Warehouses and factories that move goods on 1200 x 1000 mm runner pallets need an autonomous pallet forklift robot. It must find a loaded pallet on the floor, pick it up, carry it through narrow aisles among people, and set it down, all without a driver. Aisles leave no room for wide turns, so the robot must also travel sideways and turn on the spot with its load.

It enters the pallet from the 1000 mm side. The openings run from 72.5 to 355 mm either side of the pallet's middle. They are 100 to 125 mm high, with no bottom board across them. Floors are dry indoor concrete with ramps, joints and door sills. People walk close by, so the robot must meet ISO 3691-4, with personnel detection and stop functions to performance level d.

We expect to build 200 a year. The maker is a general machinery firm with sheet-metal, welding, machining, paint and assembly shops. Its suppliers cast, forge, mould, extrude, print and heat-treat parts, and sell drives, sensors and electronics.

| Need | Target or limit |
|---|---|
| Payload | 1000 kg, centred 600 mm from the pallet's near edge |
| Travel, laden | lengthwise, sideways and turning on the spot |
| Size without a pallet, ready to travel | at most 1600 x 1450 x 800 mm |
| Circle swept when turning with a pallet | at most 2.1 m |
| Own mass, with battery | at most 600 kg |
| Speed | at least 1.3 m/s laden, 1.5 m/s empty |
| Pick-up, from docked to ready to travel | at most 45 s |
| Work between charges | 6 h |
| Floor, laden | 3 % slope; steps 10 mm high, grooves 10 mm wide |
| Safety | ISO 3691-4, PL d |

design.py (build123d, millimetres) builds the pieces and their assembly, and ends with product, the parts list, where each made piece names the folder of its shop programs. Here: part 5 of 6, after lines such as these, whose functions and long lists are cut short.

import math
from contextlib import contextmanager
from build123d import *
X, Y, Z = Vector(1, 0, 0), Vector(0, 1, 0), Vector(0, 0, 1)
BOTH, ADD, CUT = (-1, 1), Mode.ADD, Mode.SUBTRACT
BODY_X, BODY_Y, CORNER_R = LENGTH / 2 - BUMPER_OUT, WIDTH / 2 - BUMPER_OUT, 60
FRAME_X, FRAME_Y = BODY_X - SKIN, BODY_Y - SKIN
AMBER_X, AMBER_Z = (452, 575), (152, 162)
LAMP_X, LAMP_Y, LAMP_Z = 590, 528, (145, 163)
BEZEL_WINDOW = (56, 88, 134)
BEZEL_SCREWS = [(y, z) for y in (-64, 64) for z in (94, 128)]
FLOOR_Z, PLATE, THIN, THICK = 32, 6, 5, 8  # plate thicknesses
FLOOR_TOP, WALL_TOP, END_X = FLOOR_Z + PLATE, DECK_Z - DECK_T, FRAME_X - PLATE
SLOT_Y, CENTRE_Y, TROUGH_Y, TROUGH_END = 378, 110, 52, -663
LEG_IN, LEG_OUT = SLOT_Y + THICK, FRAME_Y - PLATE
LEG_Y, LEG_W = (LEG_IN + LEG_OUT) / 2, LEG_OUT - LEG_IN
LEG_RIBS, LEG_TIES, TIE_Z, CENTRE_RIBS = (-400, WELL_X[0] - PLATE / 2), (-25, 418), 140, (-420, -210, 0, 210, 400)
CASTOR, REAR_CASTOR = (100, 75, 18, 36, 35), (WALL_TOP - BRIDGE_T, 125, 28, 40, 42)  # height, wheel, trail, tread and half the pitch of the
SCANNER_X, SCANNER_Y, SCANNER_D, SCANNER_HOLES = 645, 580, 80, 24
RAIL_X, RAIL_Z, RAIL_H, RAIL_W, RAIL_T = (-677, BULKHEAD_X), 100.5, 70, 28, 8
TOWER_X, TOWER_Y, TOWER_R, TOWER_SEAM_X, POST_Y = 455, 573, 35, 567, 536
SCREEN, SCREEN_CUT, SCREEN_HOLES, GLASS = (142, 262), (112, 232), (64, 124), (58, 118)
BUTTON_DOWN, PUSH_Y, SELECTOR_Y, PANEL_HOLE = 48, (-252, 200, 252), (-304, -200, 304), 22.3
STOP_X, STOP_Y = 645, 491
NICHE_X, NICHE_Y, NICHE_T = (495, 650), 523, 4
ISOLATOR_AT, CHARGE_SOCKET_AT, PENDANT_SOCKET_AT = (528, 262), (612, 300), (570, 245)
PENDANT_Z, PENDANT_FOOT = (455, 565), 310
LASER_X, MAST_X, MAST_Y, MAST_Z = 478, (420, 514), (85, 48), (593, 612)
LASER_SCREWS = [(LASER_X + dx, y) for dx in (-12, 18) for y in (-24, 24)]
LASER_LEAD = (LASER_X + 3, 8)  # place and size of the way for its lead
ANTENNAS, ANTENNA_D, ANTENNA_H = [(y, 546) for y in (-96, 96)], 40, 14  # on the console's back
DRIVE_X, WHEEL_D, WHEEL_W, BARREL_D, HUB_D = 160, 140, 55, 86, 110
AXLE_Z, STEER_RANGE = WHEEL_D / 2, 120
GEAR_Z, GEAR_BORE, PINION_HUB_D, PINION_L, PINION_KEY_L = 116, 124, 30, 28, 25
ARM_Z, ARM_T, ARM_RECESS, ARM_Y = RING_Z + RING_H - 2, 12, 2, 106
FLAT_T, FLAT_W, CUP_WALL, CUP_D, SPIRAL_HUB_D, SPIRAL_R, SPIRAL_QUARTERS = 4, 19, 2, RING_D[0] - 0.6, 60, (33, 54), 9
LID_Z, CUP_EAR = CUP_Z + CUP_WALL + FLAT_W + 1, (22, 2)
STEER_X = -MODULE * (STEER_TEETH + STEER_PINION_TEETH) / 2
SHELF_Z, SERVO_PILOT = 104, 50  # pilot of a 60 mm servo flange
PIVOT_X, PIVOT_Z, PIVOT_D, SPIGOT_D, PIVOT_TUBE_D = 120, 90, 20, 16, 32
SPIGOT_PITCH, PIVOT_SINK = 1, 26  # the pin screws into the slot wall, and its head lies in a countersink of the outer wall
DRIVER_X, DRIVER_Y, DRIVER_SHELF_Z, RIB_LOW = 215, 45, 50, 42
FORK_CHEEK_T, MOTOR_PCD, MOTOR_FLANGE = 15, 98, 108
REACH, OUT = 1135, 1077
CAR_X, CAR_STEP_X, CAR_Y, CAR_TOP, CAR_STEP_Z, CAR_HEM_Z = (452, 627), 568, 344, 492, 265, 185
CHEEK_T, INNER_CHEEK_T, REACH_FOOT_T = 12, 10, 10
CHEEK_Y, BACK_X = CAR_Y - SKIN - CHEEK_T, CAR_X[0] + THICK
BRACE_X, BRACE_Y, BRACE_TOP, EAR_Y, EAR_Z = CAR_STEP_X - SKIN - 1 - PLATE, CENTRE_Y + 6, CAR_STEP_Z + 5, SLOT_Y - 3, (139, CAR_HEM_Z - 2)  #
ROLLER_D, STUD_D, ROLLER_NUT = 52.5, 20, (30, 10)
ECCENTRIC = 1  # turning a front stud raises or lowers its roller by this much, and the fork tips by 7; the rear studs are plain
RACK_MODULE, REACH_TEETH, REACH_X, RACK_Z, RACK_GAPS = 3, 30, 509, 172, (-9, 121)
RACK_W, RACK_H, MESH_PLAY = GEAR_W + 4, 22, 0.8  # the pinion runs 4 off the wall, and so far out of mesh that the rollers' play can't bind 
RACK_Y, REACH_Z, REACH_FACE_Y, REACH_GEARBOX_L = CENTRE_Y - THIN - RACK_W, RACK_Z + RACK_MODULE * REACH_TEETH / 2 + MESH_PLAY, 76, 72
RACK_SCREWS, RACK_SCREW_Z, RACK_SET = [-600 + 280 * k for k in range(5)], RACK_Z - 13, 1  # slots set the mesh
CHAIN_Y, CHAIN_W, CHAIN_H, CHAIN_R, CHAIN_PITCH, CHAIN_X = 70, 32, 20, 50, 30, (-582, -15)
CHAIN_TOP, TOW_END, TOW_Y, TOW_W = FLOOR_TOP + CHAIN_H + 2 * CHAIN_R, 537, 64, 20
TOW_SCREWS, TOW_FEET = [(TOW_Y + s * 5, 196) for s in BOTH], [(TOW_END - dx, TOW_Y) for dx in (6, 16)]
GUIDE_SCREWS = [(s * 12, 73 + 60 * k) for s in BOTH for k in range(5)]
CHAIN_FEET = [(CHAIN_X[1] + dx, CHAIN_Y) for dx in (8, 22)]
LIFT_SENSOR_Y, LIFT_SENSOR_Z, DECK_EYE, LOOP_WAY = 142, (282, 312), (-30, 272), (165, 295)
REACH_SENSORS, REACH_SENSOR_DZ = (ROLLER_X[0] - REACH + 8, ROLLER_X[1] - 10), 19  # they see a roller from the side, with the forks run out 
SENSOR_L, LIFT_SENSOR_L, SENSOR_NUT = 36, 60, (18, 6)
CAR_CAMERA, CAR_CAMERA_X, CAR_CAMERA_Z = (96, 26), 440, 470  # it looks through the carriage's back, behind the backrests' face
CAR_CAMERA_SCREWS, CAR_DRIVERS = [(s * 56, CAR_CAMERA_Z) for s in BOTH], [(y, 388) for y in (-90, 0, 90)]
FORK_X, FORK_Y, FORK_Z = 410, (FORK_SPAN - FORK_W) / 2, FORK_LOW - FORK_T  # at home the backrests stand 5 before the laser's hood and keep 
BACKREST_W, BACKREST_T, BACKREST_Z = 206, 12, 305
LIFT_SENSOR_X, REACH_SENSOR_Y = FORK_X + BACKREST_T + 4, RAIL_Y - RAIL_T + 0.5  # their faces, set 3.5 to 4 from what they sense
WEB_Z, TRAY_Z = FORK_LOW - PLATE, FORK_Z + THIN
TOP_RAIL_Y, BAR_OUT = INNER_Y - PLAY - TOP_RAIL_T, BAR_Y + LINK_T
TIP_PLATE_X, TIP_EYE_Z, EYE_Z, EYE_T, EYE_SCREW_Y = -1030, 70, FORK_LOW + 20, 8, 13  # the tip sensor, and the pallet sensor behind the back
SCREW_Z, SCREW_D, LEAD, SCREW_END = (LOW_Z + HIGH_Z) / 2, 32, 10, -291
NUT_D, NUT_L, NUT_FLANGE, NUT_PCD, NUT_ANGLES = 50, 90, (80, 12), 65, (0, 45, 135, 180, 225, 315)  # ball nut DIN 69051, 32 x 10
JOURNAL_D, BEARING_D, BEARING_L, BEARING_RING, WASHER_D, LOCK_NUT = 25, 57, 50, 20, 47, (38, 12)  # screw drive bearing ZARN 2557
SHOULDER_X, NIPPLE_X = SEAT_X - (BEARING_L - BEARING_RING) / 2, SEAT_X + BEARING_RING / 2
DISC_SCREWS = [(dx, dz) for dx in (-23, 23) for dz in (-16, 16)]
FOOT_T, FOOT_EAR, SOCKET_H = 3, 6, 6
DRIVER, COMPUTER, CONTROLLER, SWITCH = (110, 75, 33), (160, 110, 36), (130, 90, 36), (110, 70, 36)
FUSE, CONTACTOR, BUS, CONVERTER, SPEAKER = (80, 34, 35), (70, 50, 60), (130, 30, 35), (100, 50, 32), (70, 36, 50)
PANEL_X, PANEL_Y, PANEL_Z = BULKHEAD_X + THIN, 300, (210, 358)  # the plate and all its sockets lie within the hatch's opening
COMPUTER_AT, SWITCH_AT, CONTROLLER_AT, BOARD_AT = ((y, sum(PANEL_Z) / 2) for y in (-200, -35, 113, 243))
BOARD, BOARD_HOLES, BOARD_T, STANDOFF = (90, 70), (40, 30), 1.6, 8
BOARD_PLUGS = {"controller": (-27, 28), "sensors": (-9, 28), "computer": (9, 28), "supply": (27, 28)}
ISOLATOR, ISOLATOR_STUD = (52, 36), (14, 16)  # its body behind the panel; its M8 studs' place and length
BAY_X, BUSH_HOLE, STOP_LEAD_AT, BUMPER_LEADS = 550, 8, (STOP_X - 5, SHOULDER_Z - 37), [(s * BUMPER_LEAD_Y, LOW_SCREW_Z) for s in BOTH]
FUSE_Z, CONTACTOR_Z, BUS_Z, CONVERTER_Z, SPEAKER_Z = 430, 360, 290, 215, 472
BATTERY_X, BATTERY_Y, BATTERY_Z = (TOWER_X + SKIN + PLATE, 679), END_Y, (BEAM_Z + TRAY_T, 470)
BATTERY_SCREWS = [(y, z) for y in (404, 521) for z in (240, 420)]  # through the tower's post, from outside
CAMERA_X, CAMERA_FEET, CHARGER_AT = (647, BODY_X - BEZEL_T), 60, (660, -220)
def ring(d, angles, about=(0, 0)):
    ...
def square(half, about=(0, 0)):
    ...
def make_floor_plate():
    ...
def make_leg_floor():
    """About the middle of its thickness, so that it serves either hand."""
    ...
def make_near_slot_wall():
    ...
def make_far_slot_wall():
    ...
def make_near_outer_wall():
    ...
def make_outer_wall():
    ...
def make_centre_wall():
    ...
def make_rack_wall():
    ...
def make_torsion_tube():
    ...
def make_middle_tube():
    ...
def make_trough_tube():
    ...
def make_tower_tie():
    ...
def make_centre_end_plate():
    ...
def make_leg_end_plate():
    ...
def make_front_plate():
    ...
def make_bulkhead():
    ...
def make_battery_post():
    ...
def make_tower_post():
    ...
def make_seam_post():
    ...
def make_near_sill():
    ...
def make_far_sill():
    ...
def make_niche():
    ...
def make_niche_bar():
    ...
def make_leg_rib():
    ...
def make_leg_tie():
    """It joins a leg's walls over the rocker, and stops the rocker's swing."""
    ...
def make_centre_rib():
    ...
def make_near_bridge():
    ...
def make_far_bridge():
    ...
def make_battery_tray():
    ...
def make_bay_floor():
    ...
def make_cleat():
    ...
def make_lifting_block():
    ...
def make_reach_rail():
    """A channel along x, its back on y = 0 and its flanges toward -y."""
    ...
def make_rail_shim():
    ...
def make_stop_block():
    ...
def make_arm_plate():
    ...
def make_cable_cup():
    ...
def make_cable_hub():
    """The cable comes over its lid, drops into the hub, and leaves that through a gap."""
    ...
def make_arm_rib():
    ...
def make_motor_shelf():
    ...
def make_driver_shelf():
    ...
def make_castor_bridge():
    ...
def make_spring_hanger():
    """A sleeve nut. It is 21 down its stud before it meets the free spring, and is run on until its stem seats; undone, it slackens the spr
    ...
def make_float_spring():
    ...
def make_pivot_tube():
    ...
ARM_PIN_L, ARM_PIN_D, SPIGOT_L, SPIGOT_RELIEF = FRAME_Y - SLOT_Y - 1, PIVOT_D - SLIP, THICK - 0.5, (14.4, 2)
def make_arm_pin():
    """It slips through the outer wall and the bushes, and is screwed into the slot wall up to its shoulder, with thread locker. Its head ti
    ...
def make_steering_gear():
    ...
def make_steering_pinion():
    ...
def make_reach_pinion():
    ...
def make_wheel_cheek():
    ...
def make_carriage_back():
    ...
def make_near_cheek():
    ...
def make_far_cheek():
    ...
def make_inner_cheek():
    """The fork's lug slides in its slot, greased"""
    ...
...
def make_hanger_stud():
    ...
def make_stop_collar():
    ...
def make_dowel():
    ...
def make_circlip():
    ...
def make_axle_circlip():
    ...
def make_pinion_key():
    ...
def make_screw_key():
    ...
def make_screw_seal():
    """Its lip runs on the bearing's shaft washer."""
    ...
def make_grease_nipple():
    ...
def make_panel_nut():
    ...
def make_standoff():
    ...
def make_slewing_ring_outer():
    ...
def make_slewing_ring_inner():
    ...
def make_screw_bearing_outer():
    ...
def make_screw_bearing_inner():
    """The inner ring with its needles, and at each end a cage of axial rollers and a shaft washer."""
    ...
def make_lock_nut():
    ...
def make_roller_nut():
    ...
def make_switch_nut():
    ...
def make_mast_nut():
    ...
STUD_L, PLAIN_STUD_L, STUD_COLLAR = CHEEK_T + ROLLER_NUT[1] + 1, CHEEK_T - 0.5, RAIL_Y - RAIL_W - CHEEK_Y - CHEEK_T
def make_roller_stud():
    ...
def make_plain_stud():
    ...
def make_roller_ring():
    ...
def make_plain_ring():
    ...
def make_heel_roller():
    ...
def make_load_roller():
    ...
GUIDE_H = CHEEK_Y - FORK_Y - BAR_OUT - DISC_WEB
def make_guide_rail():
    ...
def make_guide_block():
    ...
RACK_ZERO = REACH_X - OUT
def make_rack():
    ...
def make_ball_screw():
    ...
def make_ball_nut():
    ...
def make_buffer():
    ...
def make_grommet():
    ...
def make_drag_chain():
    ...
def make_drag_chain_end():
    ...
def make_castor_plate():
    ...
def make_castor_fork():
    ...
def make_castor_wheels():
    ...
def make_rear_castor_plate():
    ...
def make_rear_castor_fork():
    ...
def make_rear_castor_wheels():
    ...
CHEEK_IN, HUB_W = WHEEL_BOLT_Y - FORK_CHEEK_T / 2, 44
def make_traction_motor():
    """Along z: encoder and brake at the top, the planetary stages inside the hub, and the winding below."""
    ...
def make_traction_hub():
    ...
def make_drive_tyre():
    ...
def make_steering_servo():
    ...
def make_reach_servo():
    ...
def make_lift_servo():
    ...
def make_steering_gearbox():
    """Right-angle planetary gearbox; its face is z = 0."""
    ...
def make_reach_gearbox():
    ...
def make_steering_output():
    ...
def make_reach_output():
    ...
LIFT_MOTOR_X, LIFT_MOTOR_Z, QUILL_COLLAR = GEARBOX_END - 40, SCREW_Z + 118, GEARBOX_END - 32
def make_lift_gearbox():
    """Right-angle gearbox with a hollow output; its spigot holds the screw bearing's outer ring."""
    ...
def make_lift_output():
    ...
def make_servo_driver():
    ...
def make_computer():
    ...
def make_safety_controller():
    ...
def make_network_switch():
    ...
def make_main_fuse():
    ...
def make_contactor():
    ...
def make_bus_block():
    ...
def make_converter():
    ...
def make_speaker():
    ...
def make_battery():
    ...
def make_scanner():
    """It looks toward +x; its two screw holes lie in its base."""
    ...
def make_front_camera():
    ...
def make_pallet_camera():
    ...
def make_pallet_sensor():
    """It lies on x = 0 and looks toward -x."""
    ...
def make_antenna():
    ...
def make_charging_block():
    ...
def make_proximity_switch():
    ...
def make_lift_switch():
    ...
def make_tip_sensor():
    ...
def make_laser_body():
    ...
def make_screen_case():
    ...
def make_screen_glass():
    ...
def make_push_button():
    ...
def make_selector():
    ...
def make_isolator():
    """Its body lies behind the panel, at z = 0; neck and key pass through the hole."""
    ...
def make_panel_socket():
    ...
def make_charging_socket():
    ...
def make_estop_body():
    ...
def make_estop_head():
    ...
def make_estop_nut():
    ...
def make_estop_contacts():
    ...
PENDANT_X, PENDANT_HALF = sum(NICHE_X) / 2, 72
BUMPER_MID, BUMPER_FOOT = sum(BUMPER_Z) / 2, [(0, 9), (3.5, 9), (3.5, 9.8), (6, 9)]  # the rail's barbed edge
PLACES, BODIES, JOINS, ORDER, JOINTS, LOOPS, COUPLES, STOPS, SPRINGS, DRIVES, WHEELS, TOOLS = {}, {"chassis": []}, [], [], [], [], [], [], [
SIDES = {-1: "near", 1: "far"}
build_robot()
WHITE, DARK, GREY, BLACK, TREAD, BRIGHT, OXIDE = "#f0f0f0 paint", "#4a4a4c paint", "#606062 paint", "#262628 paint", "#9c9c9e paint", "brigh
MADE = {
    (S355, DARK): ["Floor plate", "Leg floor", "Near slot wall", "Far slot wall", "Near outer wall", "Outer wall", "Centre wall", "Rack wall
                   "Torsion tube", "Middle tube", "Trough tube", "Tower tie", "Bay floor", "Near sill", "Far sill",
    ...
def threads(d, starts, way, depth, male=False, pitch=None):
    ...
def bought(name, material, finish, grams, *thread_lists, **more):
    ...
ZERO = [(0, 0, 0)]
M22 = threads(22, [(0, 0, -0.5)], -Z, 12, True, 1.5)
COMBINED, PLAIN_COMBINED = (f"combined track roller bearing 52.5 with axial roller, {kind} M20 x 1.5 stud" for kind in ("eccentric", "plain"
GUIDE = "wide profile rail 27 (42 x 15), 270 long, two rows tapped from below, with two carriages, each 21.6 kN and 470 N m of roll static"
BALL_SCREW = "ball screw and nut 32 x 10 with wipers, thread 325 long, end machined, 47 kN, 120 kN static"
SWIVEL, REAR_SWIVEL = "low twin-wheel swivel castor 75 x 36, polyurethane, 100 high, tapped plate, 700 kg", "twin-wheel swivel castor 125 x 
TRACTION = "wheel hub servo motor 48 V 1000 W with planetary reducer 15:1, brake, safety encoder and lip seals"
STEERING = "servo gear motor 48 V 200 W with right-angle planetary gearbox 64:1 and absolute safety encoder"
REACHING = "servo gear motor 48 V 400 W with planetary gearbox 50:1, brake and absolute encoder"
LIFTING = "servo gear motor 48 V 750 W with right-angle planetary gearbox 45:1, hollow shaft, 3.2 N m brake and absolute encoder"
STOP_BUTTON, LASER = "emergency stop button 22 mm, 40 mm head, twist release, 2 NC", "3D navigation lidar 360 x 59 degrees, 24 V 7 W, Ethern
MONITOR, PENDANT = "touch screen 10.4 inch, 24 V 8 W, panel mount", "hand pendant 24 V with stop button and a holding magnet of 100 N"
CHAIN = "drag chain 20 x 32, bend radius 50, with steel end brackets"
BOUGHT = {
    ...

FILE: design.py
    "Roller stud": bought(COMBINED, "bearing steel", "ground steel", 250, threads(STUD_D, [(ECCENTRIC, 0, 2 - CHEEK_T)], -Z, STUD_L + 2 - CHEEK_T, True, 1.5)),
    "Roller ring": bought(COMBINED, "bearing steel", "ground steel", 190),
    "Plain stud": bought(PLAIN_COMBINED, "bearing steel", "ground steel", 200, threads(STUD_D, ZERO, -Z, PLAIN_STUD_L, True, 1.5)),
    "Plain ring": bought(PLAIN_COMBINED, "bearing steel", "ground steel", 190),
    "Heel roller": bought("polyurethane load roller 60 x 36 on a steel core, two sealed ball bearings, bore 15, 230 kg", "polyurethane", "#b5482a plastic", 310),
    "Load roller": bought("polyurethane load roller 70 x 36 on a steel core, two sealed ball bearings, bore 15, 270 kg", "polyurethane", "#b5482a plastic", 440),
    "Guide rail": bought(GUIDE, "bearing steel", "ground steel", 1250, threads(6, [(z, dx, 0) for dx, z in GUIDE_SCREWS], Z, 11)),
    "Guide block": bought(GUIDE, "bearing steel", "grey steel", 400, threads(6, [(dz, dx, GUIDE_H) for dx, dz in DISC_SCREWS], -Z, 9)),
    "Rack": bought("steel gear rack, module 3, 16 x 25, 1225 long, tapped", "steel", OXIDE, 3300, threads(6, [(x - RACK_ZERO, RACK_W, RACK_SCREW_Z - RACK_Z) for x in RACK_SCREWS], -Y, RACK_W)),
    "Ball screw": bought(BALL_SCREW, "bearing steel", BRIGHT, 2160, threads(JOURNAL_D, [(0, 0, BEARING_L - 3)], Z, LOCK_NUT[1] + 4, True, 1.5), threads(SCREW_D, ZERO, -Z, SHOULDER_X - SCREW_END, True, LEAD)),
    "Ball nut": bought(BALL_SCREW, "bearing steel", "grey steel", 935, threads(SCREW_D, [(0, 0, -NUT_FLANGE[1])], Z, NUT_L, pitch=LEAD)),
    "Buffer": bought("rubber buffer 15 x 15 with M4 stud", "rubber", "black rubber", 6, threads(4, ZERO, -Z, 10, True)),
    "Grommet": bought("push-in rubber grommet for a hole of 8, bore 5", "rubber", "black rubber", 1),
    "Drag chain": bought(CHAIN, "pa6", "black plastic", 200, threads(4, [(*p, FLOOR_TOP) for p in CHAIN_FEET], Z, 4)),
    "Drag chain end": bought(CHAIN, "pa6", "black plastic", 22, threads(3, [(x - OUT, y, CHAIN_TOP) for x, y in TOW_FEET], -Z, 4)),
    "Castor plate": bought(SWIVEL, "steel", "zinc steel", 700, threads(8, [(*p, CASTOR[0]) for p in square(CASTOR[-1])], -Z, 10)),
    "Castor fork": bought(SWIVEL, "steel", "zinc steel", 680),
    "Castor wheels": bought(SWIVEL, "polyurethane", "#b5482a plastic", 1200),
    "Rear castor plate": bought(REAR_SWIVEL, "steel", "zinc steel", 920, threads(8, [(*p, REAR_CASTOR[0]) for p in square(REAR_CASTOR[-1])], -Z, 10)),
    "Rear castor fork": bought(REAR_SWIVEL, "steel", "zinc steel", 1200),
    "Rear castor wheels": bought(REAR_SWIVEL, "polyurethane", "#b5482a plastic", 2800),
    "Traction motor": bought(TRACTION, "steel", BLACK, 6300, *(threads(5, [(*p, s * CHEEK_IN) for p in ring(MOTOR_PCD, range(45, 360, 90))], -s * Z, 6.5) for s in BOTH)),
    "Traction hub": bought(TRACTION, "steel", "grey steel", 1100),
    "Drive tyre": bought("press-on polyurethane tyre 140 x 55 on a steel band, bore 110", "polyurethane", "#b5482a plastic", 750),
    "Steering servo": bought(STEERING, "aluminium", BLACK, 1100),
    "Steering gearbox": bought(STEERING, "aluminium", "aluminium", 1600),
    "Steering output": bought(STEERING, "steel", BRIGHT, 90, threads(5, [(0, 0, GEAR_Z - SHELF_Z + PINION_L - 0.5)], -Z, 13)),
    "Reach servo": bought(REACHING, "aluminium", BLACK, 1800),
    "Reach gearbox": bought(REACHING, "aluminium", "aluminium", 1200, threads(5, [(*p, 0) for p in ring(70, range(45, 360, 90))], -Z, 12)),
    "Reach output": bought(REACHING, "steel", BRIGHT, 100, threads(5, [(0, 0, RACK_Y - REACH_FACE_Y + PINION_L - 0.5)], -Z, 13)),
    "Lift servo": bought(LIFTING, "aluminium", BLACK, 3600),
    "Lift gearbox": bought(LIFTING, "aluminium", "aluminium", 4200),
    "Lift output": bought(LIFTING, "steel", BRIGHT, 240),
    "Servo driver": bought("servo driver 48 V, 30 A rated, 75 A peak, CAN, safe torque off, brake output, encoder output", "aluminium", BLACK, 380),
    "Computer": bought("navigation computer 24 V 35 W, passively cooled", "aluminium", "aluminium", 950),
    "Safety controller": bought("safety and motion controller PL d, 24 V 8 W, CAN, test-pulsed inputs, four safe encoder inputs, two-channel outputs", "pc", "yellow plastic", 400),
    "Network switch": bought("Ethernet switch with Wi-Fi client, 24 V 5 W", "steel", GREY, 350),
    "Antenna": bought("Wi-Fi puck antenna 40 x 14 with M12 x 1 stud", "abs", "black plastic", 35, threads(12, ZERO, -Z, 12, True, 1)),
    "Main fuse": bought("fuse holder with 100 A and 10 A fuses, 80 V", "pa6", "black plastic", 150),
    "Contactor": bought("main contactor 48 V 150 A with precharge and mirror contact, 24 V coil", "pa6", "black plastic", 480),
    "Bus block": bought("two-pole distribution block 48 V 125 A with three 50 A fuses", "pa6", "grey plastic", 280),
    "Converter": bought("DC/DC converter 48 V to 24 V, 240 W", "aluminium", "aluminium", 350),
    "Speaker": bought("voice and alarm speaker 24 V 5 W", "abs", "black plastic", 160),
    "Battery": bought("lithium iron phosphate battery 48 V 67 Ah in a steel case, with fuse, protection board, thermistor, keyed socket and switched charging ports", "steel", "#2c4a78 paint", 30000, threads(6, [(BATTERY_X[0], -y, z) for y, z in BATTERY_SCREWS], X, 12)),
    "Scanner": bought("safety laser scanner PL d, 275 degrees, 3 m protective field, four field sets chosen by two pairs of control inputs, two OSSD outputs and Ethernet, 24 V 4 W", "aluminium", BLACK, 670, threads(4, [(0, s * SCANNER_HOLES, FLOOR_TOP) for s in BOTH], Z, 8)),
    "Front camera": bought("3D obstacle camera 24 V 6 W", "aluminium", BLACK, 620, threads(4, [(sum(CAMERA_X) / 2, s * CAMERA_FEET, FLOOR_TOP) for s in BOTH], Z, 8), threads(4, [(CAMERA_X[1], *p) for p in BEZEL_SCREWS], -X, 8)),
    "Pallet camera": bought("3D pallet camera 24 V 3 W", "aluminium", DARK, 110),
    "Pallet sensor": bought("photoelectric sensor 24 V with background suppression, 150 mm", "pc", "black plastic", 15),
    "Charging block": bought("charging contact block, two copper pads, 60 V 50 A", "pa6", "copper", 160),
    "Proximity switch": bought("inductive proximity switch M12 x 1, flush, 6 mm, 24 V", "brass", "nickel", 20, threads(12, ZERO, Z, SENSOR_L - 6, True, 1)),
    "Lift switch": bought("inductive proximity switch M12 x 1, 60 long, flush, 6 mm, 24 V", "brass", "nickel", 30, threads(12, ZERO, Z, LIFT_SENSOR_L - 6, True, 1)),
    "Tip sensor": bought("photoelectric sensor 24 V, diffuse, 300 mm", "pc", "black plastic", 15),
    "Laser body": bought(LASER, "aluminium", "aluminium", 230, threads(4, [(x - LASER_X, y, 0) for x, y in LASER_SCREWS], Z, 8)),
    "Laser dome": bought(LASER, "pc", "#1f5f86 plastic", 35),
    "Screen case": bought(MONITOR, "aluminium", DARK, 650, threads(3, [(a * SCREEN_HOLES[0], b * SCREEN_HOLES[1], 0) for a in BOTH for b in BOTH], Z, 4.5)),
    "Screen glass": bought(MONITOR, "glass", "#1c2740 plastic", 70),
    "Push button": bought("lit metal push button 22 mm, 24 V", "stainless steel", "stainless steel", 35, M22),
    "Selector": bought("selector switch 22 mm, 24 V", "pa6", "black plastic", 25, M22),
    "Isolator": bought("battery isolator switch 48 V 150 A with M8 studs and a threaded neck of 22", "pa6", "black plastic", 190, threads(22, [(0, 0, 0.5)], Z, 12.5, True, 1.5)),
    "Panel socket": bought("keyed circular panel socket 22 mm, 12 poles", "brass", "nickel", 45, M22),
    "Charging socket": bought("hand charging socket with flap, 60 V 50 A", "pa6", "grey plastic", 80, M22),
    "Stop collar": bought("yellow legend disc 60 mm for a stop button", "pc", "#f0c850 plastic", 6),
    "Estop body": bought(STOP_BUTTON, "pa6", "red plastic", 14, M22),
    "Estop head": bought(STOP_BUTTON, "pa6", "red plastic", 14),
    "Estop nut": bought(STOP_BUTTON, "pa6", "grey plastic", 4, threads(22, [(0, 0, -2)], -Z, 6, pitch=1.5)),
    "Estop contacts": bought(STOP_BUTTON, "pa6", "grey plastic", 28),
    "Pendant case": bought(PENDANT, "abs", "#f0cc50 plastic", 620),
    "Pendant keys": bought(PENDANT, "abs", "dark grey plastic", 60),
    "Pendant stop": bought(PENDANT, "pa6", "red plastic", 10),
    "Corner lamp": bought("flexible LED light strip, white, 24 V 2 W, self-adhesive", "silicone", "#ffffff plastic", 35),
    "Amber lamp": bought("LED indicator strip, amber, 24 V 1 W, self-adhesive", "pc", "#e8c070 plastic", 18),

    "Bumper": bought("rubber safety switch edge 18 x 28, clip-on, 24 V", "rubber", "#505052 rubber", 800),
    "Bumper rail": bought("aluminium clip rail 18 x 6 for a switch edge, bent and punched by its maker", "aluminium", "aluminium", 300),
}
STANDARD = {"Cap": ("ISO4762", OXIDE), "Button": ("ISO7380", "zinc steel"), "Sunk": ("ISO10642", OXIDE)}
PIECES = {name: {"folder": name.lower().replace(" ", "_"), "material": material, "finish": finish} for (material, finish), names in MADE.items() for name in names}
PIECES |= BOUGHT | {name: {"bought": f"{standard} {name.split()[-1]}", "finish": finish} for name in PLACES for kind, (standard, finish) in STANDARD.items() if name.startswith(f"{kind} screw")}
PIECES["Carriage back"]["threads"] = threads(12, [(CAR_X[0], s * LIFT_SENSOR_Y, z) for s in BOTH for z in LIFT_SENSOR_Z], X, THICK, pitch=1)
PIECES["Arm pin"]["threads"] = threads(SPIGOT_D, ZERO, Z, SPIGOT_L - SPIGOT_RELIEF[1], True, SPIGOT_PITCH)
for hand, name in SIDES.items():
    PIECES[f"{name.title()} slot wall"]["threads"] = threads(SPIGOT_D, [(DRIVE_X + PIVOT_X, hand * SLOT_Y, PIVOT_Z)], hand * Y, THICK, pitch=SPIGOT_PITCH)
PIECES["Button screw M4x6"]["finish"] = OXIDE  # on the dark insets

# ---------------------------------------------------------------- cables
# Rails
#   48 V, 100 A: Battery (67 Ah), Main fuse (100 A), Isolator, Contactor, Bus block; single cores of 16 mm2. The Bus block fuses each of its three feeds (two single cores of 6 mm2)
#     at 50 A, and the drivers keep their draw under that. The Charging block and Charging socket (likewise, 50 A) go to ports that the battery switches on only for a charger.
#   24 V, 10 A: Converter, fed ahead of the Contactor through the 10 A fuse, with its return to the Bus block. The Supply board fuses it for the Computer with
#     laser, screen and speaker (2.3 A on 3 A), the Safety controller with scanners, lamps, coil, the drivers' logic and five brakes (4.9 A on 7.5 A),
#     and the Network switch with the cameras (0.6 A on 2 A).
# Motors: each has phases, encoder and, but for the steering, a brake pair to its Servo driver (30 A rated, 75 A peak, brake output, safe torque off); they lie together as one cable
#   traction near, far   26 A, 75 A peak   drivers 1, 3   leg feed and leg bus (CAN, 24 V, safe torque off); flat cable, 3 x 4 mm2 and signal pairs, in the Cable cup
#   steering near, far    6 A, 10 A peak   drivers 2, 4   looped on from the traction driver; 4 x 0.75 mm2
#   lift near, far       20 A, 22 A peak   drivers 5, 7   carriage feed and carriage bus, in the drag chain; 4 x 2.5 mm2
#   reach                11 A, 13 A peak   driver 6       looped on from the lift driver; 4 x 1.5 mm2
# Sensors
#   four Scanners: 24 V, two OSSD outputs and two pairs of field-select inputs to the Safety controller, and Ethernet to the Network switch for navigation; each corner's lamps hang on its scanner's plug
#   safety encoders of both wheels and both steerings: passed on by their drivers to the Safety controller, in one cable from each leg
#   Front camera, Pallet camera, two Antennas: Network switch.   Laser, Screen, Speaker: Computer.
#   Bumpers, both reach switches, buttons, selectors, pendant: Safety controller.   Lift switches, Tip sensors and the forks' Pallet sensors: inputs of the lift drivers.
#   The forks' Pallet sensors rise with the backrests and see the pallet's deck boards all through lift and reach; a Tip sensor hangs on the plug of its fork's. The third, on the
#     carriage, sees the centre block of a pallet on the deck, and is an input of the reach driver.
# Fields: the Safety controller works out speed and heading from the safety encoders and chooses each scanner's field set by them.
#   fast     toward the heading, up to 1.7 m/s: 1.2 m (0.35 of reaction, 0.6 of braking, and margin)
#   slow     toward the heading, up to 0.8 m/s, and all round for spinning: 0.5 m
#   near     on the sides that trail or run past: 0.05 m
#   docking  rear scanners only, up to 0.3 m/s (the reach is no faster): the pallet's outline is left out, and a strip on each side of it is watched; the bumper stays live, 12 clear of the pallet
#   A speed above the chosen set's, or channels that disagree, stop the robot.
# Stop circuit, PL d: both stop buttons, the pendant's and the bumpers have two channels each, fed by separate test pulses of the Safety controller, so a short between them shows.
#   These and the scanners' outputs brake the drives, close the brakes and open both channels of safe torque off. The Contactor is the second way to cut them:
#   its coil hangs on a safe output and its mirror contact is read back. A button's or a bumper's stop latches until the reset button is pressed; after a scanner's
#   the robot sounds and goes on once the field has been clear for 2 s.
# Cable ties hold the looms to the walls, the rockers, the fork tops, both ends of each loop and both ends of the drag chain; they aren't drawn
CABLES, BEND, CORE_D, CORE_PITCH = [], 3.5, 5.5, 6.5
PLUS, MINUS, POWER, MOTOR, SIGNAL, NETWORK, SAFETY = "red rubber", "black rubber", "black rubber", "#e07818 rubber", "grey rubber", "#2e9a58 rubber", "#e8c020 rubber"
LAYERS = (655, 661, 667, 674)  # behind the hatch, looms that cross lie at different depths
LANE_Z, REAR_LANE_Z = 127, 134  # in a leg: over the rocker's nose, and over the rear castor


def corners_of(way):
    """way: the corners in turn, each with its bend radius if it has one of its own; a body's name holds for the corners after it."""
    body, corners = "chassis", []
    for item in way:
        if isinstance(item, str):
            body = item
        else:
            x, y, z, *radius = item
            corners.append((body, Vector(x, y, z), max([0, *radius])))
    runs = [(b[1] - a[1]).normalized() for a, b in zip(corners, corners[1:])]
    return list(zip(corners, [runs[0], *runs], [*runs, runs[-1]]))


def cable(d, finish, *way):
    through = []
    for (body, p, r), u, v in corners_of(way):
        back = max(r, BEND * d) * math.tan(math.radians(u.get_angle(v)) / 2)
        for q, w in ((p - u * max(back, 2), u), (p + v * max(back, 2), v)) if back > 0.01 else ((p, u),):
            if not through or math.dist(through[-1][1], q) > 1.5:
                through.append([body, [round(c, 1) for c in q], [round(c, 3) for c in w]])
    CABLES.append({"d": d, "finish": finish, "through": through})


def pair(beside, *way):
    """Plus and minus as single cores side by side; on their longest run they lie apart along beside."""
    corners = corners_of(way)
    longest = max(range(len(corners) - 1), key=lambda k: (corners[k + 1][0][1] - corners[k][0][1]).length)
    for _, u, v in corners[longest::-1]:
        beside = beside - (u + v) * (beside.dot(u) / (1 + u.dot(v)))
    for finish, s in zip((MINUS, PLUS), BOTH):
        off, core = beside * (s * CORE_PITCH / 2), []
        for (body, p, r), u, v in corners:
            mitre = off.dot(v) / (1 + u.dot(v))
            core += [body, (*(p + off - u * mitre), r)]
            off = off - (u + v) * mitre
        cable(CORE_D, finish, *core)


def lead(start, way, length):
    """A cable's end and its first corner."""
    return [Vector(*start), Vector(*start) + way * length]


def bay(size, z, dx, y):
    """From a unit in the far bay out to y."""
    return [(BAY_X + dx, LEG_IN + size[2] + SOCKET_H, z), (BAY_X + dx, y, z)]


def panel(size, where, dy, z, layer):
    """From a unit on the electrical plate up or down to z."""
    return [(LAYERS[layer], where[0] + dy, where[1] + math.copysign(size[1] / 2 + SOCKET_H, z - where[1])), (LAYERS[layer], where[0] + dy, z)]


def computer(port, z, layer):
    return panel(COMPUTER, COMPUTER_AT, 70 - 16 * port, z, layer)


def controller(terminal, z, layer):
    return panel(CONTROLLER, CONTROLLER_AT, 11 * terminal - 55, z, layer)


def switch(port, z, layer):
    return panel(SWITCH, SWITCH_AT, 16 * port - 40, z, layer)


def board(plug, z):
    u, v = BOARD_PLUGS[plug]
    x = PANEL_X + PLATE + STANDOFF + BOARD_T + 4
    return [(x, BOARD_AT[0] + u, BOARD_AT[1] + v + 4), (x, BOARD_AT[0] + u, z)]


def leg_driver(s, k, dx, z=LANE_Z):
    """k: -1 for the wheel motor's, 1 for the steering's."""
    x, y = DRIVE_X + DRIVER_X + dx, s * (LEG_Y + k * DRIVER_Y)
    return [(x, y, DRIVER_SHELF_Z + THIN + DRIVER[2] + SOCKET_H), (x, y, z)]


def carriage_driver(k, dz, out):
    return lead((BACK_X - OUT + DRIVER[2] + SOCKET_H, CAR_DRIVERS[k][0], CAR_DRIVERS[k][1] + dz), X, out)


def scanner(a, b, z, flank=1):
    """From a socket on the flank toward the robot's end (1) or side (-1)."""
    out, beside = Vector(a, b).normalized(), Vector(a, -b).normalized() * flank
    return lead(Vector(a * SCANNER_X, b * SCANNER_Y, z) - out * 18 + beside * (SCANNER_D / 2), beside, 17)


def lay_supply():
    lane, studs = LAYERS[3], [(ISOLATOR_AT[0] + s * ISOLATOR_STUD[0], NICHE_Y - ISOLATOR[1] - 5, ISOLATOR_AT[1]) for s in BOTH]
    cable(8, PLUS, (lane, -LEG_IN, 448), (lane, 462, 448), *bay(FUSE, FUSE_Z, 30, 462)[::-1])
    cable(8, MINUS, (lane, -LEG_IN, 438), (lane, 498, 438), (640, 498, 360), *bay(BUS, BUS_Z, 15, 498)[::-1])
    cable(8, PLUS, *bay(FUSE, FUSE_Z, -20, 462), (472, 470, 390), *lead(Vector(*studs[0]) - X * 4, -X, 38)[::-1])
    cable(8, PLUS, Vector(*studs[1]) + Z * 4, *bay(CONTACTOR, CONTACTOR_Z, studs[1][0] - BAY_X, studs[1][1])[::-1])
    cable(8, PLUS, *bay(CONTACTOR, CONTACTOR_Z, 4, 482), *bay(BUS, BUS_Z, 4, 482)[::-1])
    cable(4, PLUS, *bay(CONTACTOR, CONTACTOR_Z, -18, 470), *bay(FUSE, FUSE_Z, -6, 470)[::-1])
    cable(4, PLUS, *bay(FUSE, FUSE_Z, -32, 444), (482, 444, 410), (482, 444, 240), *bay(CONVERTER, CONVERTER_Z, -30, 444)[::-1])
    cable(4, MINUS, *bay(BUS, BUS_Z, -30, 444), *bay(CONVERTER, CONVERTER_Z, -16, 444)[::-1])
    pair(X, *lead((*CHARGER_AT, FLOOR_Z), Z, 30), (646, CHARGER_AT[1], 100), (646, CHARGER_AT[1], 196), (646, -300, 196), (655, -340, 230), (655, -LEG_IN, 230))
    pair(Z, *lead((CHARGE_SOCKET_AT[0], NICHE_Y + NICHE_T - 22, CHARGE_SOCKET_AT[1]), -Y, 25), (612, 480, 416), (lane, 440, 424), (lane, -LEG_IN, 424))
    cable(5, POWER, *bay(CONVERTER, CONVERTER_Z, 30, 442), (650, 442, CONVERTER_Z), (650, 442, 345), *board("supply", 345)[::-1])
    cable(4, POWER, *board("controller", 352), *controller(10, 352, 2)[::-1])
    cable(4, POWER, *board("sensors", 360), (LAYERS[2], 190, 360), *switch(4, 360, 2)[::-1])
    cable(4, POWER, *board("computer", 370), (LAYERS[2], 200, 370), *computer(1, 370, 2)[::-1])
    cable(5, NETWORK, *computer(0, 364, 0), *switch(0, 364, 0)[::-1])
    cable(5, NETWORK, *controller(0, 353, 2), *switch(5, 353, 2)[::-1])
    cable(4, SAFETY, *bay(CONTACTOR, CONTACTOR_Z, 22, 467), (LAYERS[0], 467, 385), *controller(10, 385, 0)[::-1])


def along_leg(s, k):
    """Lane k, from the tower end: under the front tie, under the deck over the slewing ring, and through the rear tie and the ribs."""
    high, tie = WALL_TOP - 3, (TIE_Z + WALL_TOP) / 2
    return [(x, s * (LEG_IN + 28 + 7 * k), z) for x, z in ((605, LANE_Z), (390, LANE_Z), (260, high), (80, high), (0, tie), (-60, tie), (-150, REAR_LANE_Z), (-550, REAR_LANE_Z))]


def into_leg(s, start, z, y):
    """On from the end of start: along the loom over the camera, down to z, and through the slot wall out to y."""
    x, _, high = start[-1]
    return [*start, (x, s * 250, high), (x, s * 350, z), (x, s * y, z)]


def clock_spring(s, rocker, steer):
    """From the wheel motor's driver over the lid, folded on edge in the hub, round the spiral, and folded down to the motor."""
    over, level, entry = LID_Z + CUP_WALL + FLAT_T / 2, LID_Z - (FLAT_W + 1) / 2, -BEND * FLAT_T
    sides = [SPIRAL_R[0] + (SPIRAL_R[1] - SPIRAL_R[0]) * k / SPIRAL_QUARTERS for k in range(SPIRAL_QUARTERS + 1)]
    way = [(130, entry, over), (12, entry, over), (-14, entry, level), (-sides[0], entry, level)]
    for k, (a, b) in enumerate(zip(sides, sides[1:])):
        corner = complex(-a, b) * (-1j) ** k
        way.append((corner.real, corner.imag, level, a if k < SPIRAL_QUARTERS - 1 else a + entry))
    way += [(3, sides[-1], level), (3, sides[-1], AXLE_Z + 42)]
    way = [(DRIVE_X + x, s * (LEG_Y + y), *more) for x, y, *more in way]
    return [rocker, *leg_driver(s, -1, -38, over), *way[:8], steer, *way[8:]]


def lay_legs():
    feed_y, bus_y = 450, 436
    feeds = {1: (Y, *bay(BUS, BUS_Z, 55, 458), (615, feed_y, LANE_Z)),
             -1: (X, *into_leg(-1, [*bay(BUS, BUS_Z, 27, 484), (LAYERS[3], 484, 221), (LAYERS[3], 330, 217)], LANE_Z, feed_y))}
    terminals = {1: ((10, 176), (8, 159), (6, 143)), -1: ((0, 176), (1, 167), (2, 158))}  # the rear scanner's, the leg bus's and the front scanner's, each with its height in the loom
    ports, encoders = {1: ((5, 176), (4, 167)), -1: ((0, 176), (1, 167))}, {1: (9, 150), -1: (1, 150)}
    for s in BOTH:
        rocker, steer = f"rocker {SIDES[s]}", f"steer {SIDES[s]}"
        pair(*feeds[s], (480, s * feed_y, LANE_Z), rocker, *leg_driver(s, -1, 40)[::-1])
        rear, bus, front = (controller(*way, 1) for way in terminals[s])
        cable(6, SIGNAL, *into_leg(s, bus, 110, bus_y), (605, s * bus_y, LANE_Z), (450, s * bus_y, LANE_Z), rocker, *leg_driver(s, -1, 18)[::-1])
        for k, finish, z, (to_rear, to_front) in ((0, NETWORK, 55, [switch(*way, 0) for way in ports[s]]), (1, SAFETY, 70, (rear, front))):
            lane = along_leg(s, k)
            cable(5, finish, *into_leg(s, to_rear, LANE_Z, abs(lane[0][1])), *lane, (-672 + 7 * k, lane[0][1], REAR_LANE_Z), (-672, s * 490, z), *scanner(-1, s, z)[::-1])
            cable(5, finish, *into_leg(s, to_front, z, 470), (672, s * 500, z), *scanner(1, s, z)[::-1])
        pair(X, rocker, *leg_driver(s, -1, 0, 118), *leg_driver(s, 1, 0, 118)[::-1])
        cable(6, SIGNAL, rocker, *leg_driver(s, -1, -14, 118), *leg_driver(s, 1, -14, 118)[::-1])
        rib = LEG_Y + ARM_Y
        cable(8, MOTOR, rocker, *leg_driver(s, 1, -36, 128), (300, s * (rib - 6), 116), (255, s * (rib - 6), 116), (215, s * (rib - 6), 77), (180, s * (rib + 4), 77),
              *lead((DRIVE_X + STEER_X - 156, s * (LEG_Y + 42), SHELF_Z - 34), s * Y, ARM_Y + 4 - 42)[::-1])
        cable(FLAT_T, MOTOR, *clock_spring(s, rocker, steer))
        cable(4, SAFETY, *into_leg(s, controller(*encoders[s], 2), 100, 476), (605, s * 470, LANE_Z), (435, s * 470, LANE_Z), rocker, *leg_driver(s, 1, 48)[::-1])
        for a in BOTH:
            z = sum(AMBER_Z) / 2
            cable(4, SIGNAL, (a * AMBER_X[1] + a * 2, s * (FRAME_Y - 3.5), z), (a * (LAMP_X - 4), s * (FRAME_Y - 3.5), z))
            cable(4, SIGNAL, *lead((a * 596, s * (FRAME_Y - 7), z), -s * Y, 16), *scanner(a, s, 70, -1)[::-1])
    out, home = (lead((x, REACH_SENSOR_Y + SENSOR_L, RAIL_Z + REACH_SENSOR_DZ), Y, length) for x, length in zip(REACH_SENSORS, (24, 17)))
    lane = along_leg(1, 2)
    cable(4, SIGNAL, *into_leg(1, controller(9, 168, 1), 119, lane[0][1]), *lane, *out[::-1])
    cable(4, SIGNAL, *into_leg(1, controller(7, 151, 1), 96, home[1].Y), *home[::-1])


def lay_carriage():
    rise, bend = BRACE_X - OUT - 4, CHAIN_X[0] - CHAIN_R
    low, high = FLOOR_TOP + CHAIN_H / 2, CHAIN_TOP - CHAIN_H / 2

    def in_chain(way_in, y):
        """Through the bulkhead down into the trough, round the chain's bend, and up into the carriage."""
        return [way_in, (610, *way_in[1:]), (500, y, low), (CHAIN_X[1], y, low), "reach", (bend, y, low, CHAIN_R), (bend, y, high, CHAIN_R), (rise, y, high)]

    net, feed, bus = CHAIN_Y - 10, CHAIN_Y - 0.5, CHAIN_Y + 9.5
    pair(Y, *bay(BUS, BUS_Z, 41, 470), (LAYERS[3], 470, 204), (LAYERS[3], 90, 204), *in_chain((LAYERS[3], 90, 100), feed), (rise, feed, 280), *carriage_driver(2, -42, 54)[::-1])
    cable(6, SIGNAL, *controller(4, 180, 1), *in_chain((LAYERS[1], 100, 122), bus), (rise, bus, 285), (rise + 16, 104, 325), *carriage_driver(2, -30, 70)[::-1])
    cable(5, NETWORK, *switch(3, 159, 0), (LAYERS[0], 85, 159), *in_chain((LAYERS[0], 85, 118), net), (rise, net, CAR_CAMERA_Z), *lead((BACK_X + FOOT_T - OUT, 0, CAR_CAMERA_Z), X, BRACE_X - 4 - BACK_X - FOOT_T)[::-1])
    for k, dz in ((2, -18), (1, -42)):
        pair(Z, "reach", *carriage_driver(k, dz, 26), *carriage_driver(k - 1, dz, 26)[::-1])
        cable(6, SIGNAL, "reach", *carriage_driver(k, dz + 12, 26), *carriage_driver(k - 1, dz + 12, 26)[::-1])
    cable(9, MOTOR, "reach", *carriage_driver(1, 30, 75), (-505, -40, 325), *lead((REACH_X - OUT, REACH_FACE_Y - REACH_GEARBOX_L - 73, REACH_Z + 42), Z, 50)[::-1])
    eye = Vector(BACK_X + EYE_T / 2 - OUT, DECK_EYE[0], DECK_EYE[1] + 10)
    cable(4, SIGNAL, "reach", *lead(eye, Z, 22), (-558, -45, 304), (-558, -45, 400), *carriage_driver(1, 12, 22)[::-1])
    for s in BOTH:
        k, root, tray, top = 1 + s, FORK_X - OUT, f"tray {SIDES[s]}", f"fork top {SIDES[s]}"
        cable(10, MOTOR, "reach", *carriage_driver(k, 42, 96), (-482, s * 125, 330), tray, *lead((root + LIFT_MOTOR_X, s * (FORK_Y - 52), LIFT_MOTOR_Z + 101), -s * Y, 50)[::-1])
        for j, z in enumerate(LIFT_SENSOR_Z):
            cable(4, SIGNAL, "reach", *lead((LIFT_SENSOR_X + LIFT_SENSOR_L - OUT, s * LIFT_SENSOR_Y, z), X, 16), (-572 - 7 * j, s * (156 - 14 * j), 350), (-558, s * (136 - 8 * j), 401 - 7 * j), *carriage_driver(k, 13 - 7 * j, 20)[::-1])
        # The tip sensor's lead lies inside the top channel, in the corner over a side bar.
        corner, roof, behind = BAR_OUT - 3, WEB_Z - 2.5, BACKREST_T + EYE_T / 2 + 0.5
        way = [(TIP_PLATE_X, 0, TIP_EYE_Z), (-1012, 0, TIP_EYE_Z), (-992, 18, roof), (-952, corner, roof), (-110, corner, roof), (-55, 14, roof), (-20, 14, WEB_Z - 13), (behind, 14, WEB_Z - 13), (behind, 14, EYE_Z - 10)]
        cable(4, SIGNAL, top, *((root + x, s * (FORK_Y + y), z) for x, y, z in way))
        # The pallet sensor's goes up the backrest, and hangs behind it in a loop of R45, 350 long, that rolls up with the lift.
        plane, head, foot = root + BACKREST_T + 15, BACKREST_Z - 5, EYE_Z + 25
        hanging, fixed = s * (FORK_Y + 30), s * LOOP_WAY[0]
        cable(4, SIGNAL, top, (root + behind, s * FORK_Y, EYE_Z + 10), (root + behind, s * FORK_Y, head), (plane, hanging, head), "reach", (plane, hanging, foot, 45), (plane, fixed, foot, 45), (plane, fixed, LOOP_WAY[1]),
              (-598, fixed, LOOP_WAY[1]), (-598, fixed, 385), (-558, s * 150, 408), *carriage_driver(k, 20, 20)[::-1])


def lay_tower():
    cable(5, NETWORK, *switch(2, BEZEL_WINDOW[2] + 6, 0))  # straight down to the front camera
    cable(5, NETWORK, (LASER_LEAD[0], 0, MAST_Z[1]), (LASER_LEAD[0], 0, 520), (520, -226, 505), *computer(6, 505, 1)[::-1])
    cable(5, SIGNAL, *lead(SCREEN_FACE.from_local_coords((50, -105, -12)), -SCREEN_UP, 18), (644, -150, 400), *computer(3, 385, 1)[::-1])
    cable(4, SIGNAL, *bay(SPEAKER, SPEAKER_Z, 20, 458), (LAYERS[2], 458, 463), *computer(4, 463, 2)[::-1])
    for k, y in enumerate(sorted(PUSH_Y + SELECTOR_Y)):
        z = 430 + 6 * (2.5 - abs(k - 2.5))
        cable(4, SIGNAL, *lead(BUTTON_AT + Y * y - SLOPE_UP * 32, -SLOPE_UP, 23), (LAYERS[0], y, 500), (LAYERS[0], y, z), *controller(k + 2, z, 0)[::-1])
    for s, (y, z) in zip(BOTH, ANTENNAS):
        cable(3, POWER, *lead((TOWER_X + 12, y, z), X, 30), (550, s * 174, 506), (LAYERS[1], s * 174, 506), (LAYERS[1], s * 174, 452), *switch(1 + (s > 0), 452, 1)[::-1])
        x, z = STOP_LEAD_AT
        cable(5, SAFETY, (x, s * (STOP_Y - 19), z), (x, s * 350, z), (LAYERS[0], s * 335, 422), *controller(8 if s > 0 else 1, 422, 0)[::-1])
    near, far = (lead((BODY_X + BUMPER_FOOT[-1][0], y, z), -X, BODY_X + BUMPER_FOOT[-1][0] - LAYERS[1]) for y, z in BUMPER_LEADS)
    cable(4, SAFETY, *near, (LAYERS[1], near[1].Y, 149), *controller(3, 149, 1)[::-1])
    cable(4, SAFETY, *far, (LAYERS[1], 113, 85), *controller(5, 180, 1)[::-1])
    socket = (PENDANT_SOCKET_AT[0], NICHE_Y + NICHE_T, PENDANT_SOCKET_AT[1])
    cable(6, SAFETY, *lead(Vector(*socket) - Y * 22, -Y, 22), (600, 480, 205), (LAYERS[0], 508, 205), (LAYERS[0], 490, 396), *controller(9, 396, 0)[::-1])
    cable(6, POWER, *lead((PENDANT_X, 568, PENDANT_FOOT), -Z, 22), (PENDANT_X, 612, 288), *lead(Vector(*socket) + Y * 8, Y, 77)[::-1])


for lay in (lay_supply, lay_legs, lay_carriage, lay_tower):
    lay()


def copies(name, piece):
    return [piece.moved(where) for where in PLACES[name]]


if __name__ == "__main__":
    assembly = Compound(children=[
        *copies("Floor plate", make_floor_plate()),  # Floor plate
        *copies("Centre wall", make_centre_wall()),  # Centre wall
        *copies("Centre rib", make_centre_rib()),  # Centre rib
        *copies("Rack wall", make_rack_wall()),  # Rack wall
        *copies("Centre end plate", make_centre_end_plate()),  # Centre end plate
        *copies("Bulkhead", make_bulkhead()),  # Bulkhead
        *copies("Torsion tube", make_torsion_tube()),  # Torsion tube
        *copies("Middle tube", make_middle_tube()),  # Middle tube
        *copies("Trough tube", make_trough_tube()),  # Trough tube
        *copies("Near slot wall", make_near_slot_wall()),  # Near slot wall
        *copies("Far slot wall", make_far_slot_wall()),  # Far slot wall
        *copies("Near outer wall", make_near_outer_wall()),  # Near outer wall
        *copies("Outer wall", make_outer_wall()),  # Outer wall
        *copies("Leg floor", make_leg_floor()),  # Leg floor
        *copies("Leg rib", make_leg_rib()),  # Leg rib
        *copies("Leg tie", make_leg_tie()),  # Leg tie
        *copies("Leg end plate", make_leg_end_plate()),  # Leg end plate
        *copies("Near bridge", make_near_bridge()),  # Near bridge
        *copies("Cleat", make_cleat()),  # Cleat
        *copies("Lifting block", make_lifting_block()),  # Lifting block
        *copies("Far bridge", make_far_bridge()),  # Far bridge
        *copies("Front plate", make_front_plate()),  # Front plate
        *copies("Battery tray", make_battery_tray()),  # Battery tray
        *copies("Bay floor", make_bay_floor()),  # Bay floor
        *copies("Tower tie", make_tower_tie()),  # Tower tie
        *copies("Battery post", make_battery_post()),  # Battery post
        *copies("Near sill", make_near_sill()),  # Near sill
        *copies("Tower post", make_tower_post()),  # Tower post
        *copies("Far sill", make_far_sill()),  # Far sill
        *copies("Seam post", make_seam_post()),  # Seam post
        *copies("Niche bar", make_niche_bar()),  # Niche bar
        *copies("Rack", make_rack()),  # Rack
        *copies("Buffer", make_buffer()),  # Buffer
        *copies("Motor shelf", make_motor_shelf()),  # Motor shelf
        *copies("Arm plate", make_arm_plate()),  # Arm plate
        *copies("Driver shelf", make_driver_shelf()),  # Driver shelf
        *copies("Castor bridge", make_castor_bridge()),  # Castor bridge
        *copies("Arm rib", make_arm_rib()),  # Arm rib
        *copies("Pivot tube", make_pivot_tube()),  # Pivot tube
        *copies("Pivot bush", make_pivot_bush()),  # Pivot bush
        *copies("Castor wheels", make_castor_wheels()),  # Castor wheels
        *copies("Castor plate", make_castor_plate()),  # Castor plate
        *copies("Castor fork", make_castor_fork()),  # Castor fork
        *copies("Servo driver", make_servo_driver()),  # Servo driver
        *copies("Slewing ring outer", make_slewing_ring_outer()),  # Slewing ring outer
        *copies("Slewing ring inner", make_slewing_ring_inner()),  # Slewing ring inner
        *copies("Steering gear", make_steering_gear()),  # Steering gear
        *copies("Traction motor", make_traction_motor()),  # Traction motor
        *copies("Traction hub", make_traction_hub()),  # Traction hub
        *copies("Drive tyre", make_drive_tyre()),  # Drive tyre
        *copies("Wheel cheek", make_wheel_cheek()),  # Wheel cheek
        *copies("Cable cup", make_cable_cup()),  # Cable cup
        *copies("Ear sleeve", make_ear_sleeve()),  # Ear sleeve
        *copies("Cable hub", make_cable_hub()),  # Cable hub
        *copies("Steering pinion", make_steering_pinion()),  # Steering pinion
        *copies("Steering gearbox", make_steering_gearbox()),  # Steering gearbox
        *copies("Steering output", make_steering_output()),  # Steering output
        *copies("Steering servo", make_steering_servo()),  # Steering servo
        *copies("Pinion key", make_pinion_key()),  # Pinion key
        *copies("Shaft washer", make_shaft_washer()),  # Shaft washer
        *copies("Arm pin", make_arm_pin()),  # Arm pin
        *copies("Rear castor wheels", make_rear_castor_wheels()),  # Rear castor wheels
        *copies("Rear castor plate", make_rear_castor_plate()),  # Rear castor plate
        *copies("Rear castor fork", make_rear_castor_fork()),  # Rear castor fork
        *copies("Rail shim", make_rail_shim()),  # Rail shim
        *copies("Reach rail", make_reach_rail()),  # Reach rail
        *copies("Proximity switch", make_proximity_switch()),  # Proximity switch
        *copies("Lift switch", make_lift_switch()),  # Lift switch
        *copies("Switch nut", make_switch_nut()),  # Switch nut
        *copies("Drag chain", make_drag_chain()),  # Drag chain
        *copies("Drag chain end", make_drag_chain_end()),  # Drag chain end
        *copies("Centre deck", make_centre_deck()),  # Centre deck
        *copies("Carriage back", make_carriage_back()),  # Carriage back
        *copies("Carriage tie", make_carriage_tie()),  # Carriage tie
        *copies("Near cheek", make_near_cheek()),  # Near cheek
        *copies("Float shelf", make_float_shelf()),  # Float shelf
        *copies("Far cheek", make_far_cheek()),  # Far cheek
        *copies("Inner cheek", make_inner_cheek()),  # Inner cheek
        *copies("Carriage brace", make_carriage_brace()),  # Carriage brace
        *copies("Nose gusset", make_nose_gusset()),  # Nose gusset
        *copies("Pallet camera", make_pallet_camera()),  # Pallet camera
        *copies("Tray floor", make_tray_floor()),  # Tray floor
        *copies("Outer side bar", make_outer_side_bar()),  # Outer side bar
        *copies("Inner side bar", make_inner_side_bar()),  # Inner side bar
        *copies("Track web", make_track_web()),  # Track web
        *copies("Guide lug", make_guide_lug()),  # Guide lug
        *copies("Tip plate", make_tip_plate()),  # Tip plate
        *copies("Heel roller", make_heel_roller()),  # Heel roller
        *copies("Heel axle", make_heel_axle()),  # Heel axle
        *copies("Axle sleeve", make_axle_sleeve()),  # Axle sleeve
        *copies("Load axle", make_load_axle()),  # Load axle
        *copies("Axle circlip", make_axle_circlip()),  # Axle circlip
        *copies("Load roller", make_load_roller()),  # Load roller
        *copies("Yoke", make_yoke()),  # Yoke
        *copies("Ball screw", make_ball_screw()),  # Ball screw
        *copies("Ball nut", make_ball_nut()),  # Ball nut
        *copies("Thrust block", make_thrust_block()),  # Thrust block
        *copies("Screw bearing outer", make_screw_bearing_outer()),  # Screw bearing outer
        *copies("Screw bearing inner", make_screw_bearing_inner()),  # Screw bearing inner
        *copies("Screw seal", make_screw_seal()),  # Screw seal
        *copies("Grease nipple", make_grease_nipple()),  # Grease nipple
        *copies("Pallet sensor", make_pallet_sensor()),  # Pallet sensor
        *copies("Lock nut", make_lock_nut()),  # Lock nut
        *copies("Screw key", make_screw_key()),  # Screw key
        *copies("Pull bar", make_pull_bar()),  # Pull bar
        *copies("Dowel", make_dowel()),  # Dowel
        *copies("Thrust shim", make_thrust_shim()),  # Thrust shim
        *copies("Top rail", make_top_rail()),  # Top rail
        *copies("Pin bush", make_pin_bush()),  # Pin bush
        *copies("Upper roller", make_upper_roller()),  # Upper roller
        *copies("Inner pin", make_inner_pin()),  # Inner pin
        *copies("Inner link", make_inner_link()),  # Inner link
        *copies("Outer pin", make_outer_pin()),  # Outer pin
        *copies("Outer link", make_outer_link()),  # Outer link
        *copies("Foot pin", make_foot_pin()),  # Foot pin
        *copies("Slide pin", make_slide_pin()),  # Slide pin
        *copies("Track plug", make_track_plug()),  # Track plug
        *copies("Shim ring", make_shim_ring()),  # Shim ring
        *copies("Circlip", make_circlip()),  # Circlip
        *copies("Set screw", make_set_screw()),  # Set screw
        *copies("Lower roller", make_lower_roller()),  # Lower roller
        *copies("Fork disc", make_fork_disc()),  # Fork disc
        *copies("Guide rail", make_guide_rail()),  # Guide rail
        *copies("Guide block", make_guide_block()),  # Guide block
        *copies("Disc cover", make_disc_cover()),  # Disc cover
        *copies("Lift gearbox", make_lift_gearbox()),  # Lift gearbox
        *copies("Lift output", make_lift_output()),  # Lift output
        *copies("Lift servo", make_lift_servo()),  # Lift servo
        *copies("Tip sensor", make_tip_sensor()),  # Tip sensor
        *copies("Fork top", make_fork_top()),  # Fork top
        *copies("Backrest", make_backrest()),  # Backrest
        *copies("Heel pad", make_heel_pad()),  # Heel pad
        *copies("Float spring", make_float_spring()),  # Float spring

        *copies("Spring hanger", make_spring_hanger()),  # Spring hanger
        *copies("Hanger stud", make_hanger_stud()),  # Hanger stud
        *copies("Roller stud", make_roller_stud()),  # Roller stud
        *copies("Roller ring", make_roller_ring()),  # Roller ring
        *copies("Plain stud", make_plain_stud()),  # Plain stud
        *copies("Plain ring", make_plain_ring()),  # Plain ring
        *copies("Roller nut", make_roller_nut()),  # Roller nut
        *copies("Chain bracket", make_chain_bracket()),  # Chain bracket
        *copies("Reach bracket", make_reach_bracket()),  # Reach bracket
        *copies("Reach foot", make_reach_foot()),  # Reach foot
        *copies("Reach gearbox", make_reach_gearbox()),  # Reach gearbox
        *copies("Reach output", make_reach_output()),  # Reach output
        *copies("Reach servo", make_reach_servo()),  # Reach servo
        *copies("Reach pinion", make_reach_pinion()),  # Reach pinion
        *copies("Carriage hood", make_carriage_hood()),  # Carriage hood
        *copies("Carriage front", make_carriage_front()),  # Carriage front
        *copies("Stop block", make_stop_block()),  # Stop block
        *copies("Converter", make_converter()),  # Converter
        *copies("Bus block", make_bus_block()),  # Bus block
        *copies("Contactor", make_contactor()),  # Contactor
        *copies("Main fuse", make_main_fuse()),  # Main fuse
        *copies("Speaker", make_speaker()),  # Speaker
        *copies("Niche", make_niche()),  # Niche
        *copies("Isolator", make_isolator()),  # Isolator
        *copies("Panel nut", make_panel_nut()),  # Panel nut
        *copies("Charging socket", make_charging_socket()),  # Charging socket
        *copies("Panel socket", make_panel_socket()),  # Panel socket
        *copies("Grommet", make_grommet()),  # Grommet
        *copies("Front camera", make_front_camera()),  # Front camera
        *copies("Charging block", make_charging_block()),  # Charging block
        *copies("Electrical plate", make_electrical_plate()),  # Electrical plate
        *copies("Computer", make_computer()),  # Computer
        *copies("Safety controller", make_safety_controller()),  # Safety controller
        *copies("Network switch", make_network_switch()),  # Network switch
        *copies("Standoff", make_standoff()),  # Standoff
        *copies("Supply board", make_supply_board()),  # Supply board
        *copies("Battery", make_battery()),  # Battery
        *copies("Scanner", make_scanner()),  # Scanner
        *copies("Near deck", make_near_deck()),  # Near deck
        *copies("Near tower cover", make_near_tower_cover()),  # Near tower cover
        *copies("Far deck", make_far_deck()),  # Far deck
        *copies("Far tower cover", make_far_tower_cover()),  # Far tower cover
        *copies("Console top", make_console_top()),  # Console top
        *copies("Console face", make_console_face()),  # Console face
        *copies("Screen plate", make_screen_plate()),  # Screen plate
        *copies("Screen flank", make_screen_flank()),  # Screen flank
        *copies("Console gusset", make_console_gusset()),  # Console gusset
        *copies("Console back", make_console_back()),  # Console back
        *copies("Console lug", make_console_lug()),  # Console lug
        *copies("Antenna", make_antenna()),  # Antenna
        *copies("Screen case", make_screen_case()),  # Screen case
        *copies("Screen glass", make_screen_glass()),  # Screen glass
        *copies("Push button", make_push_button()),  # Push button
        *copies("Selector", make_selector()),  # Selector
        *copies("Stop collar", make_stop_collar()),  # Stop collar
        *copies("Estop body", make_estop_body()),  # Estop body
        *copies("Estop head", make_estop_head()),  # Estop head
        *copies("Estop nut", make_estop_nut()),  # Estop nut
        *copies("Estop contacts", make_estop_contacts()),  # Estop contacts
        *copies("Laser base", make_laser_base()),  # Laser base
        *copies("Mast nut", make_mast_nut()),  # Mast nut
        *copies("Laser body", make_laser_body()),  # Laser body
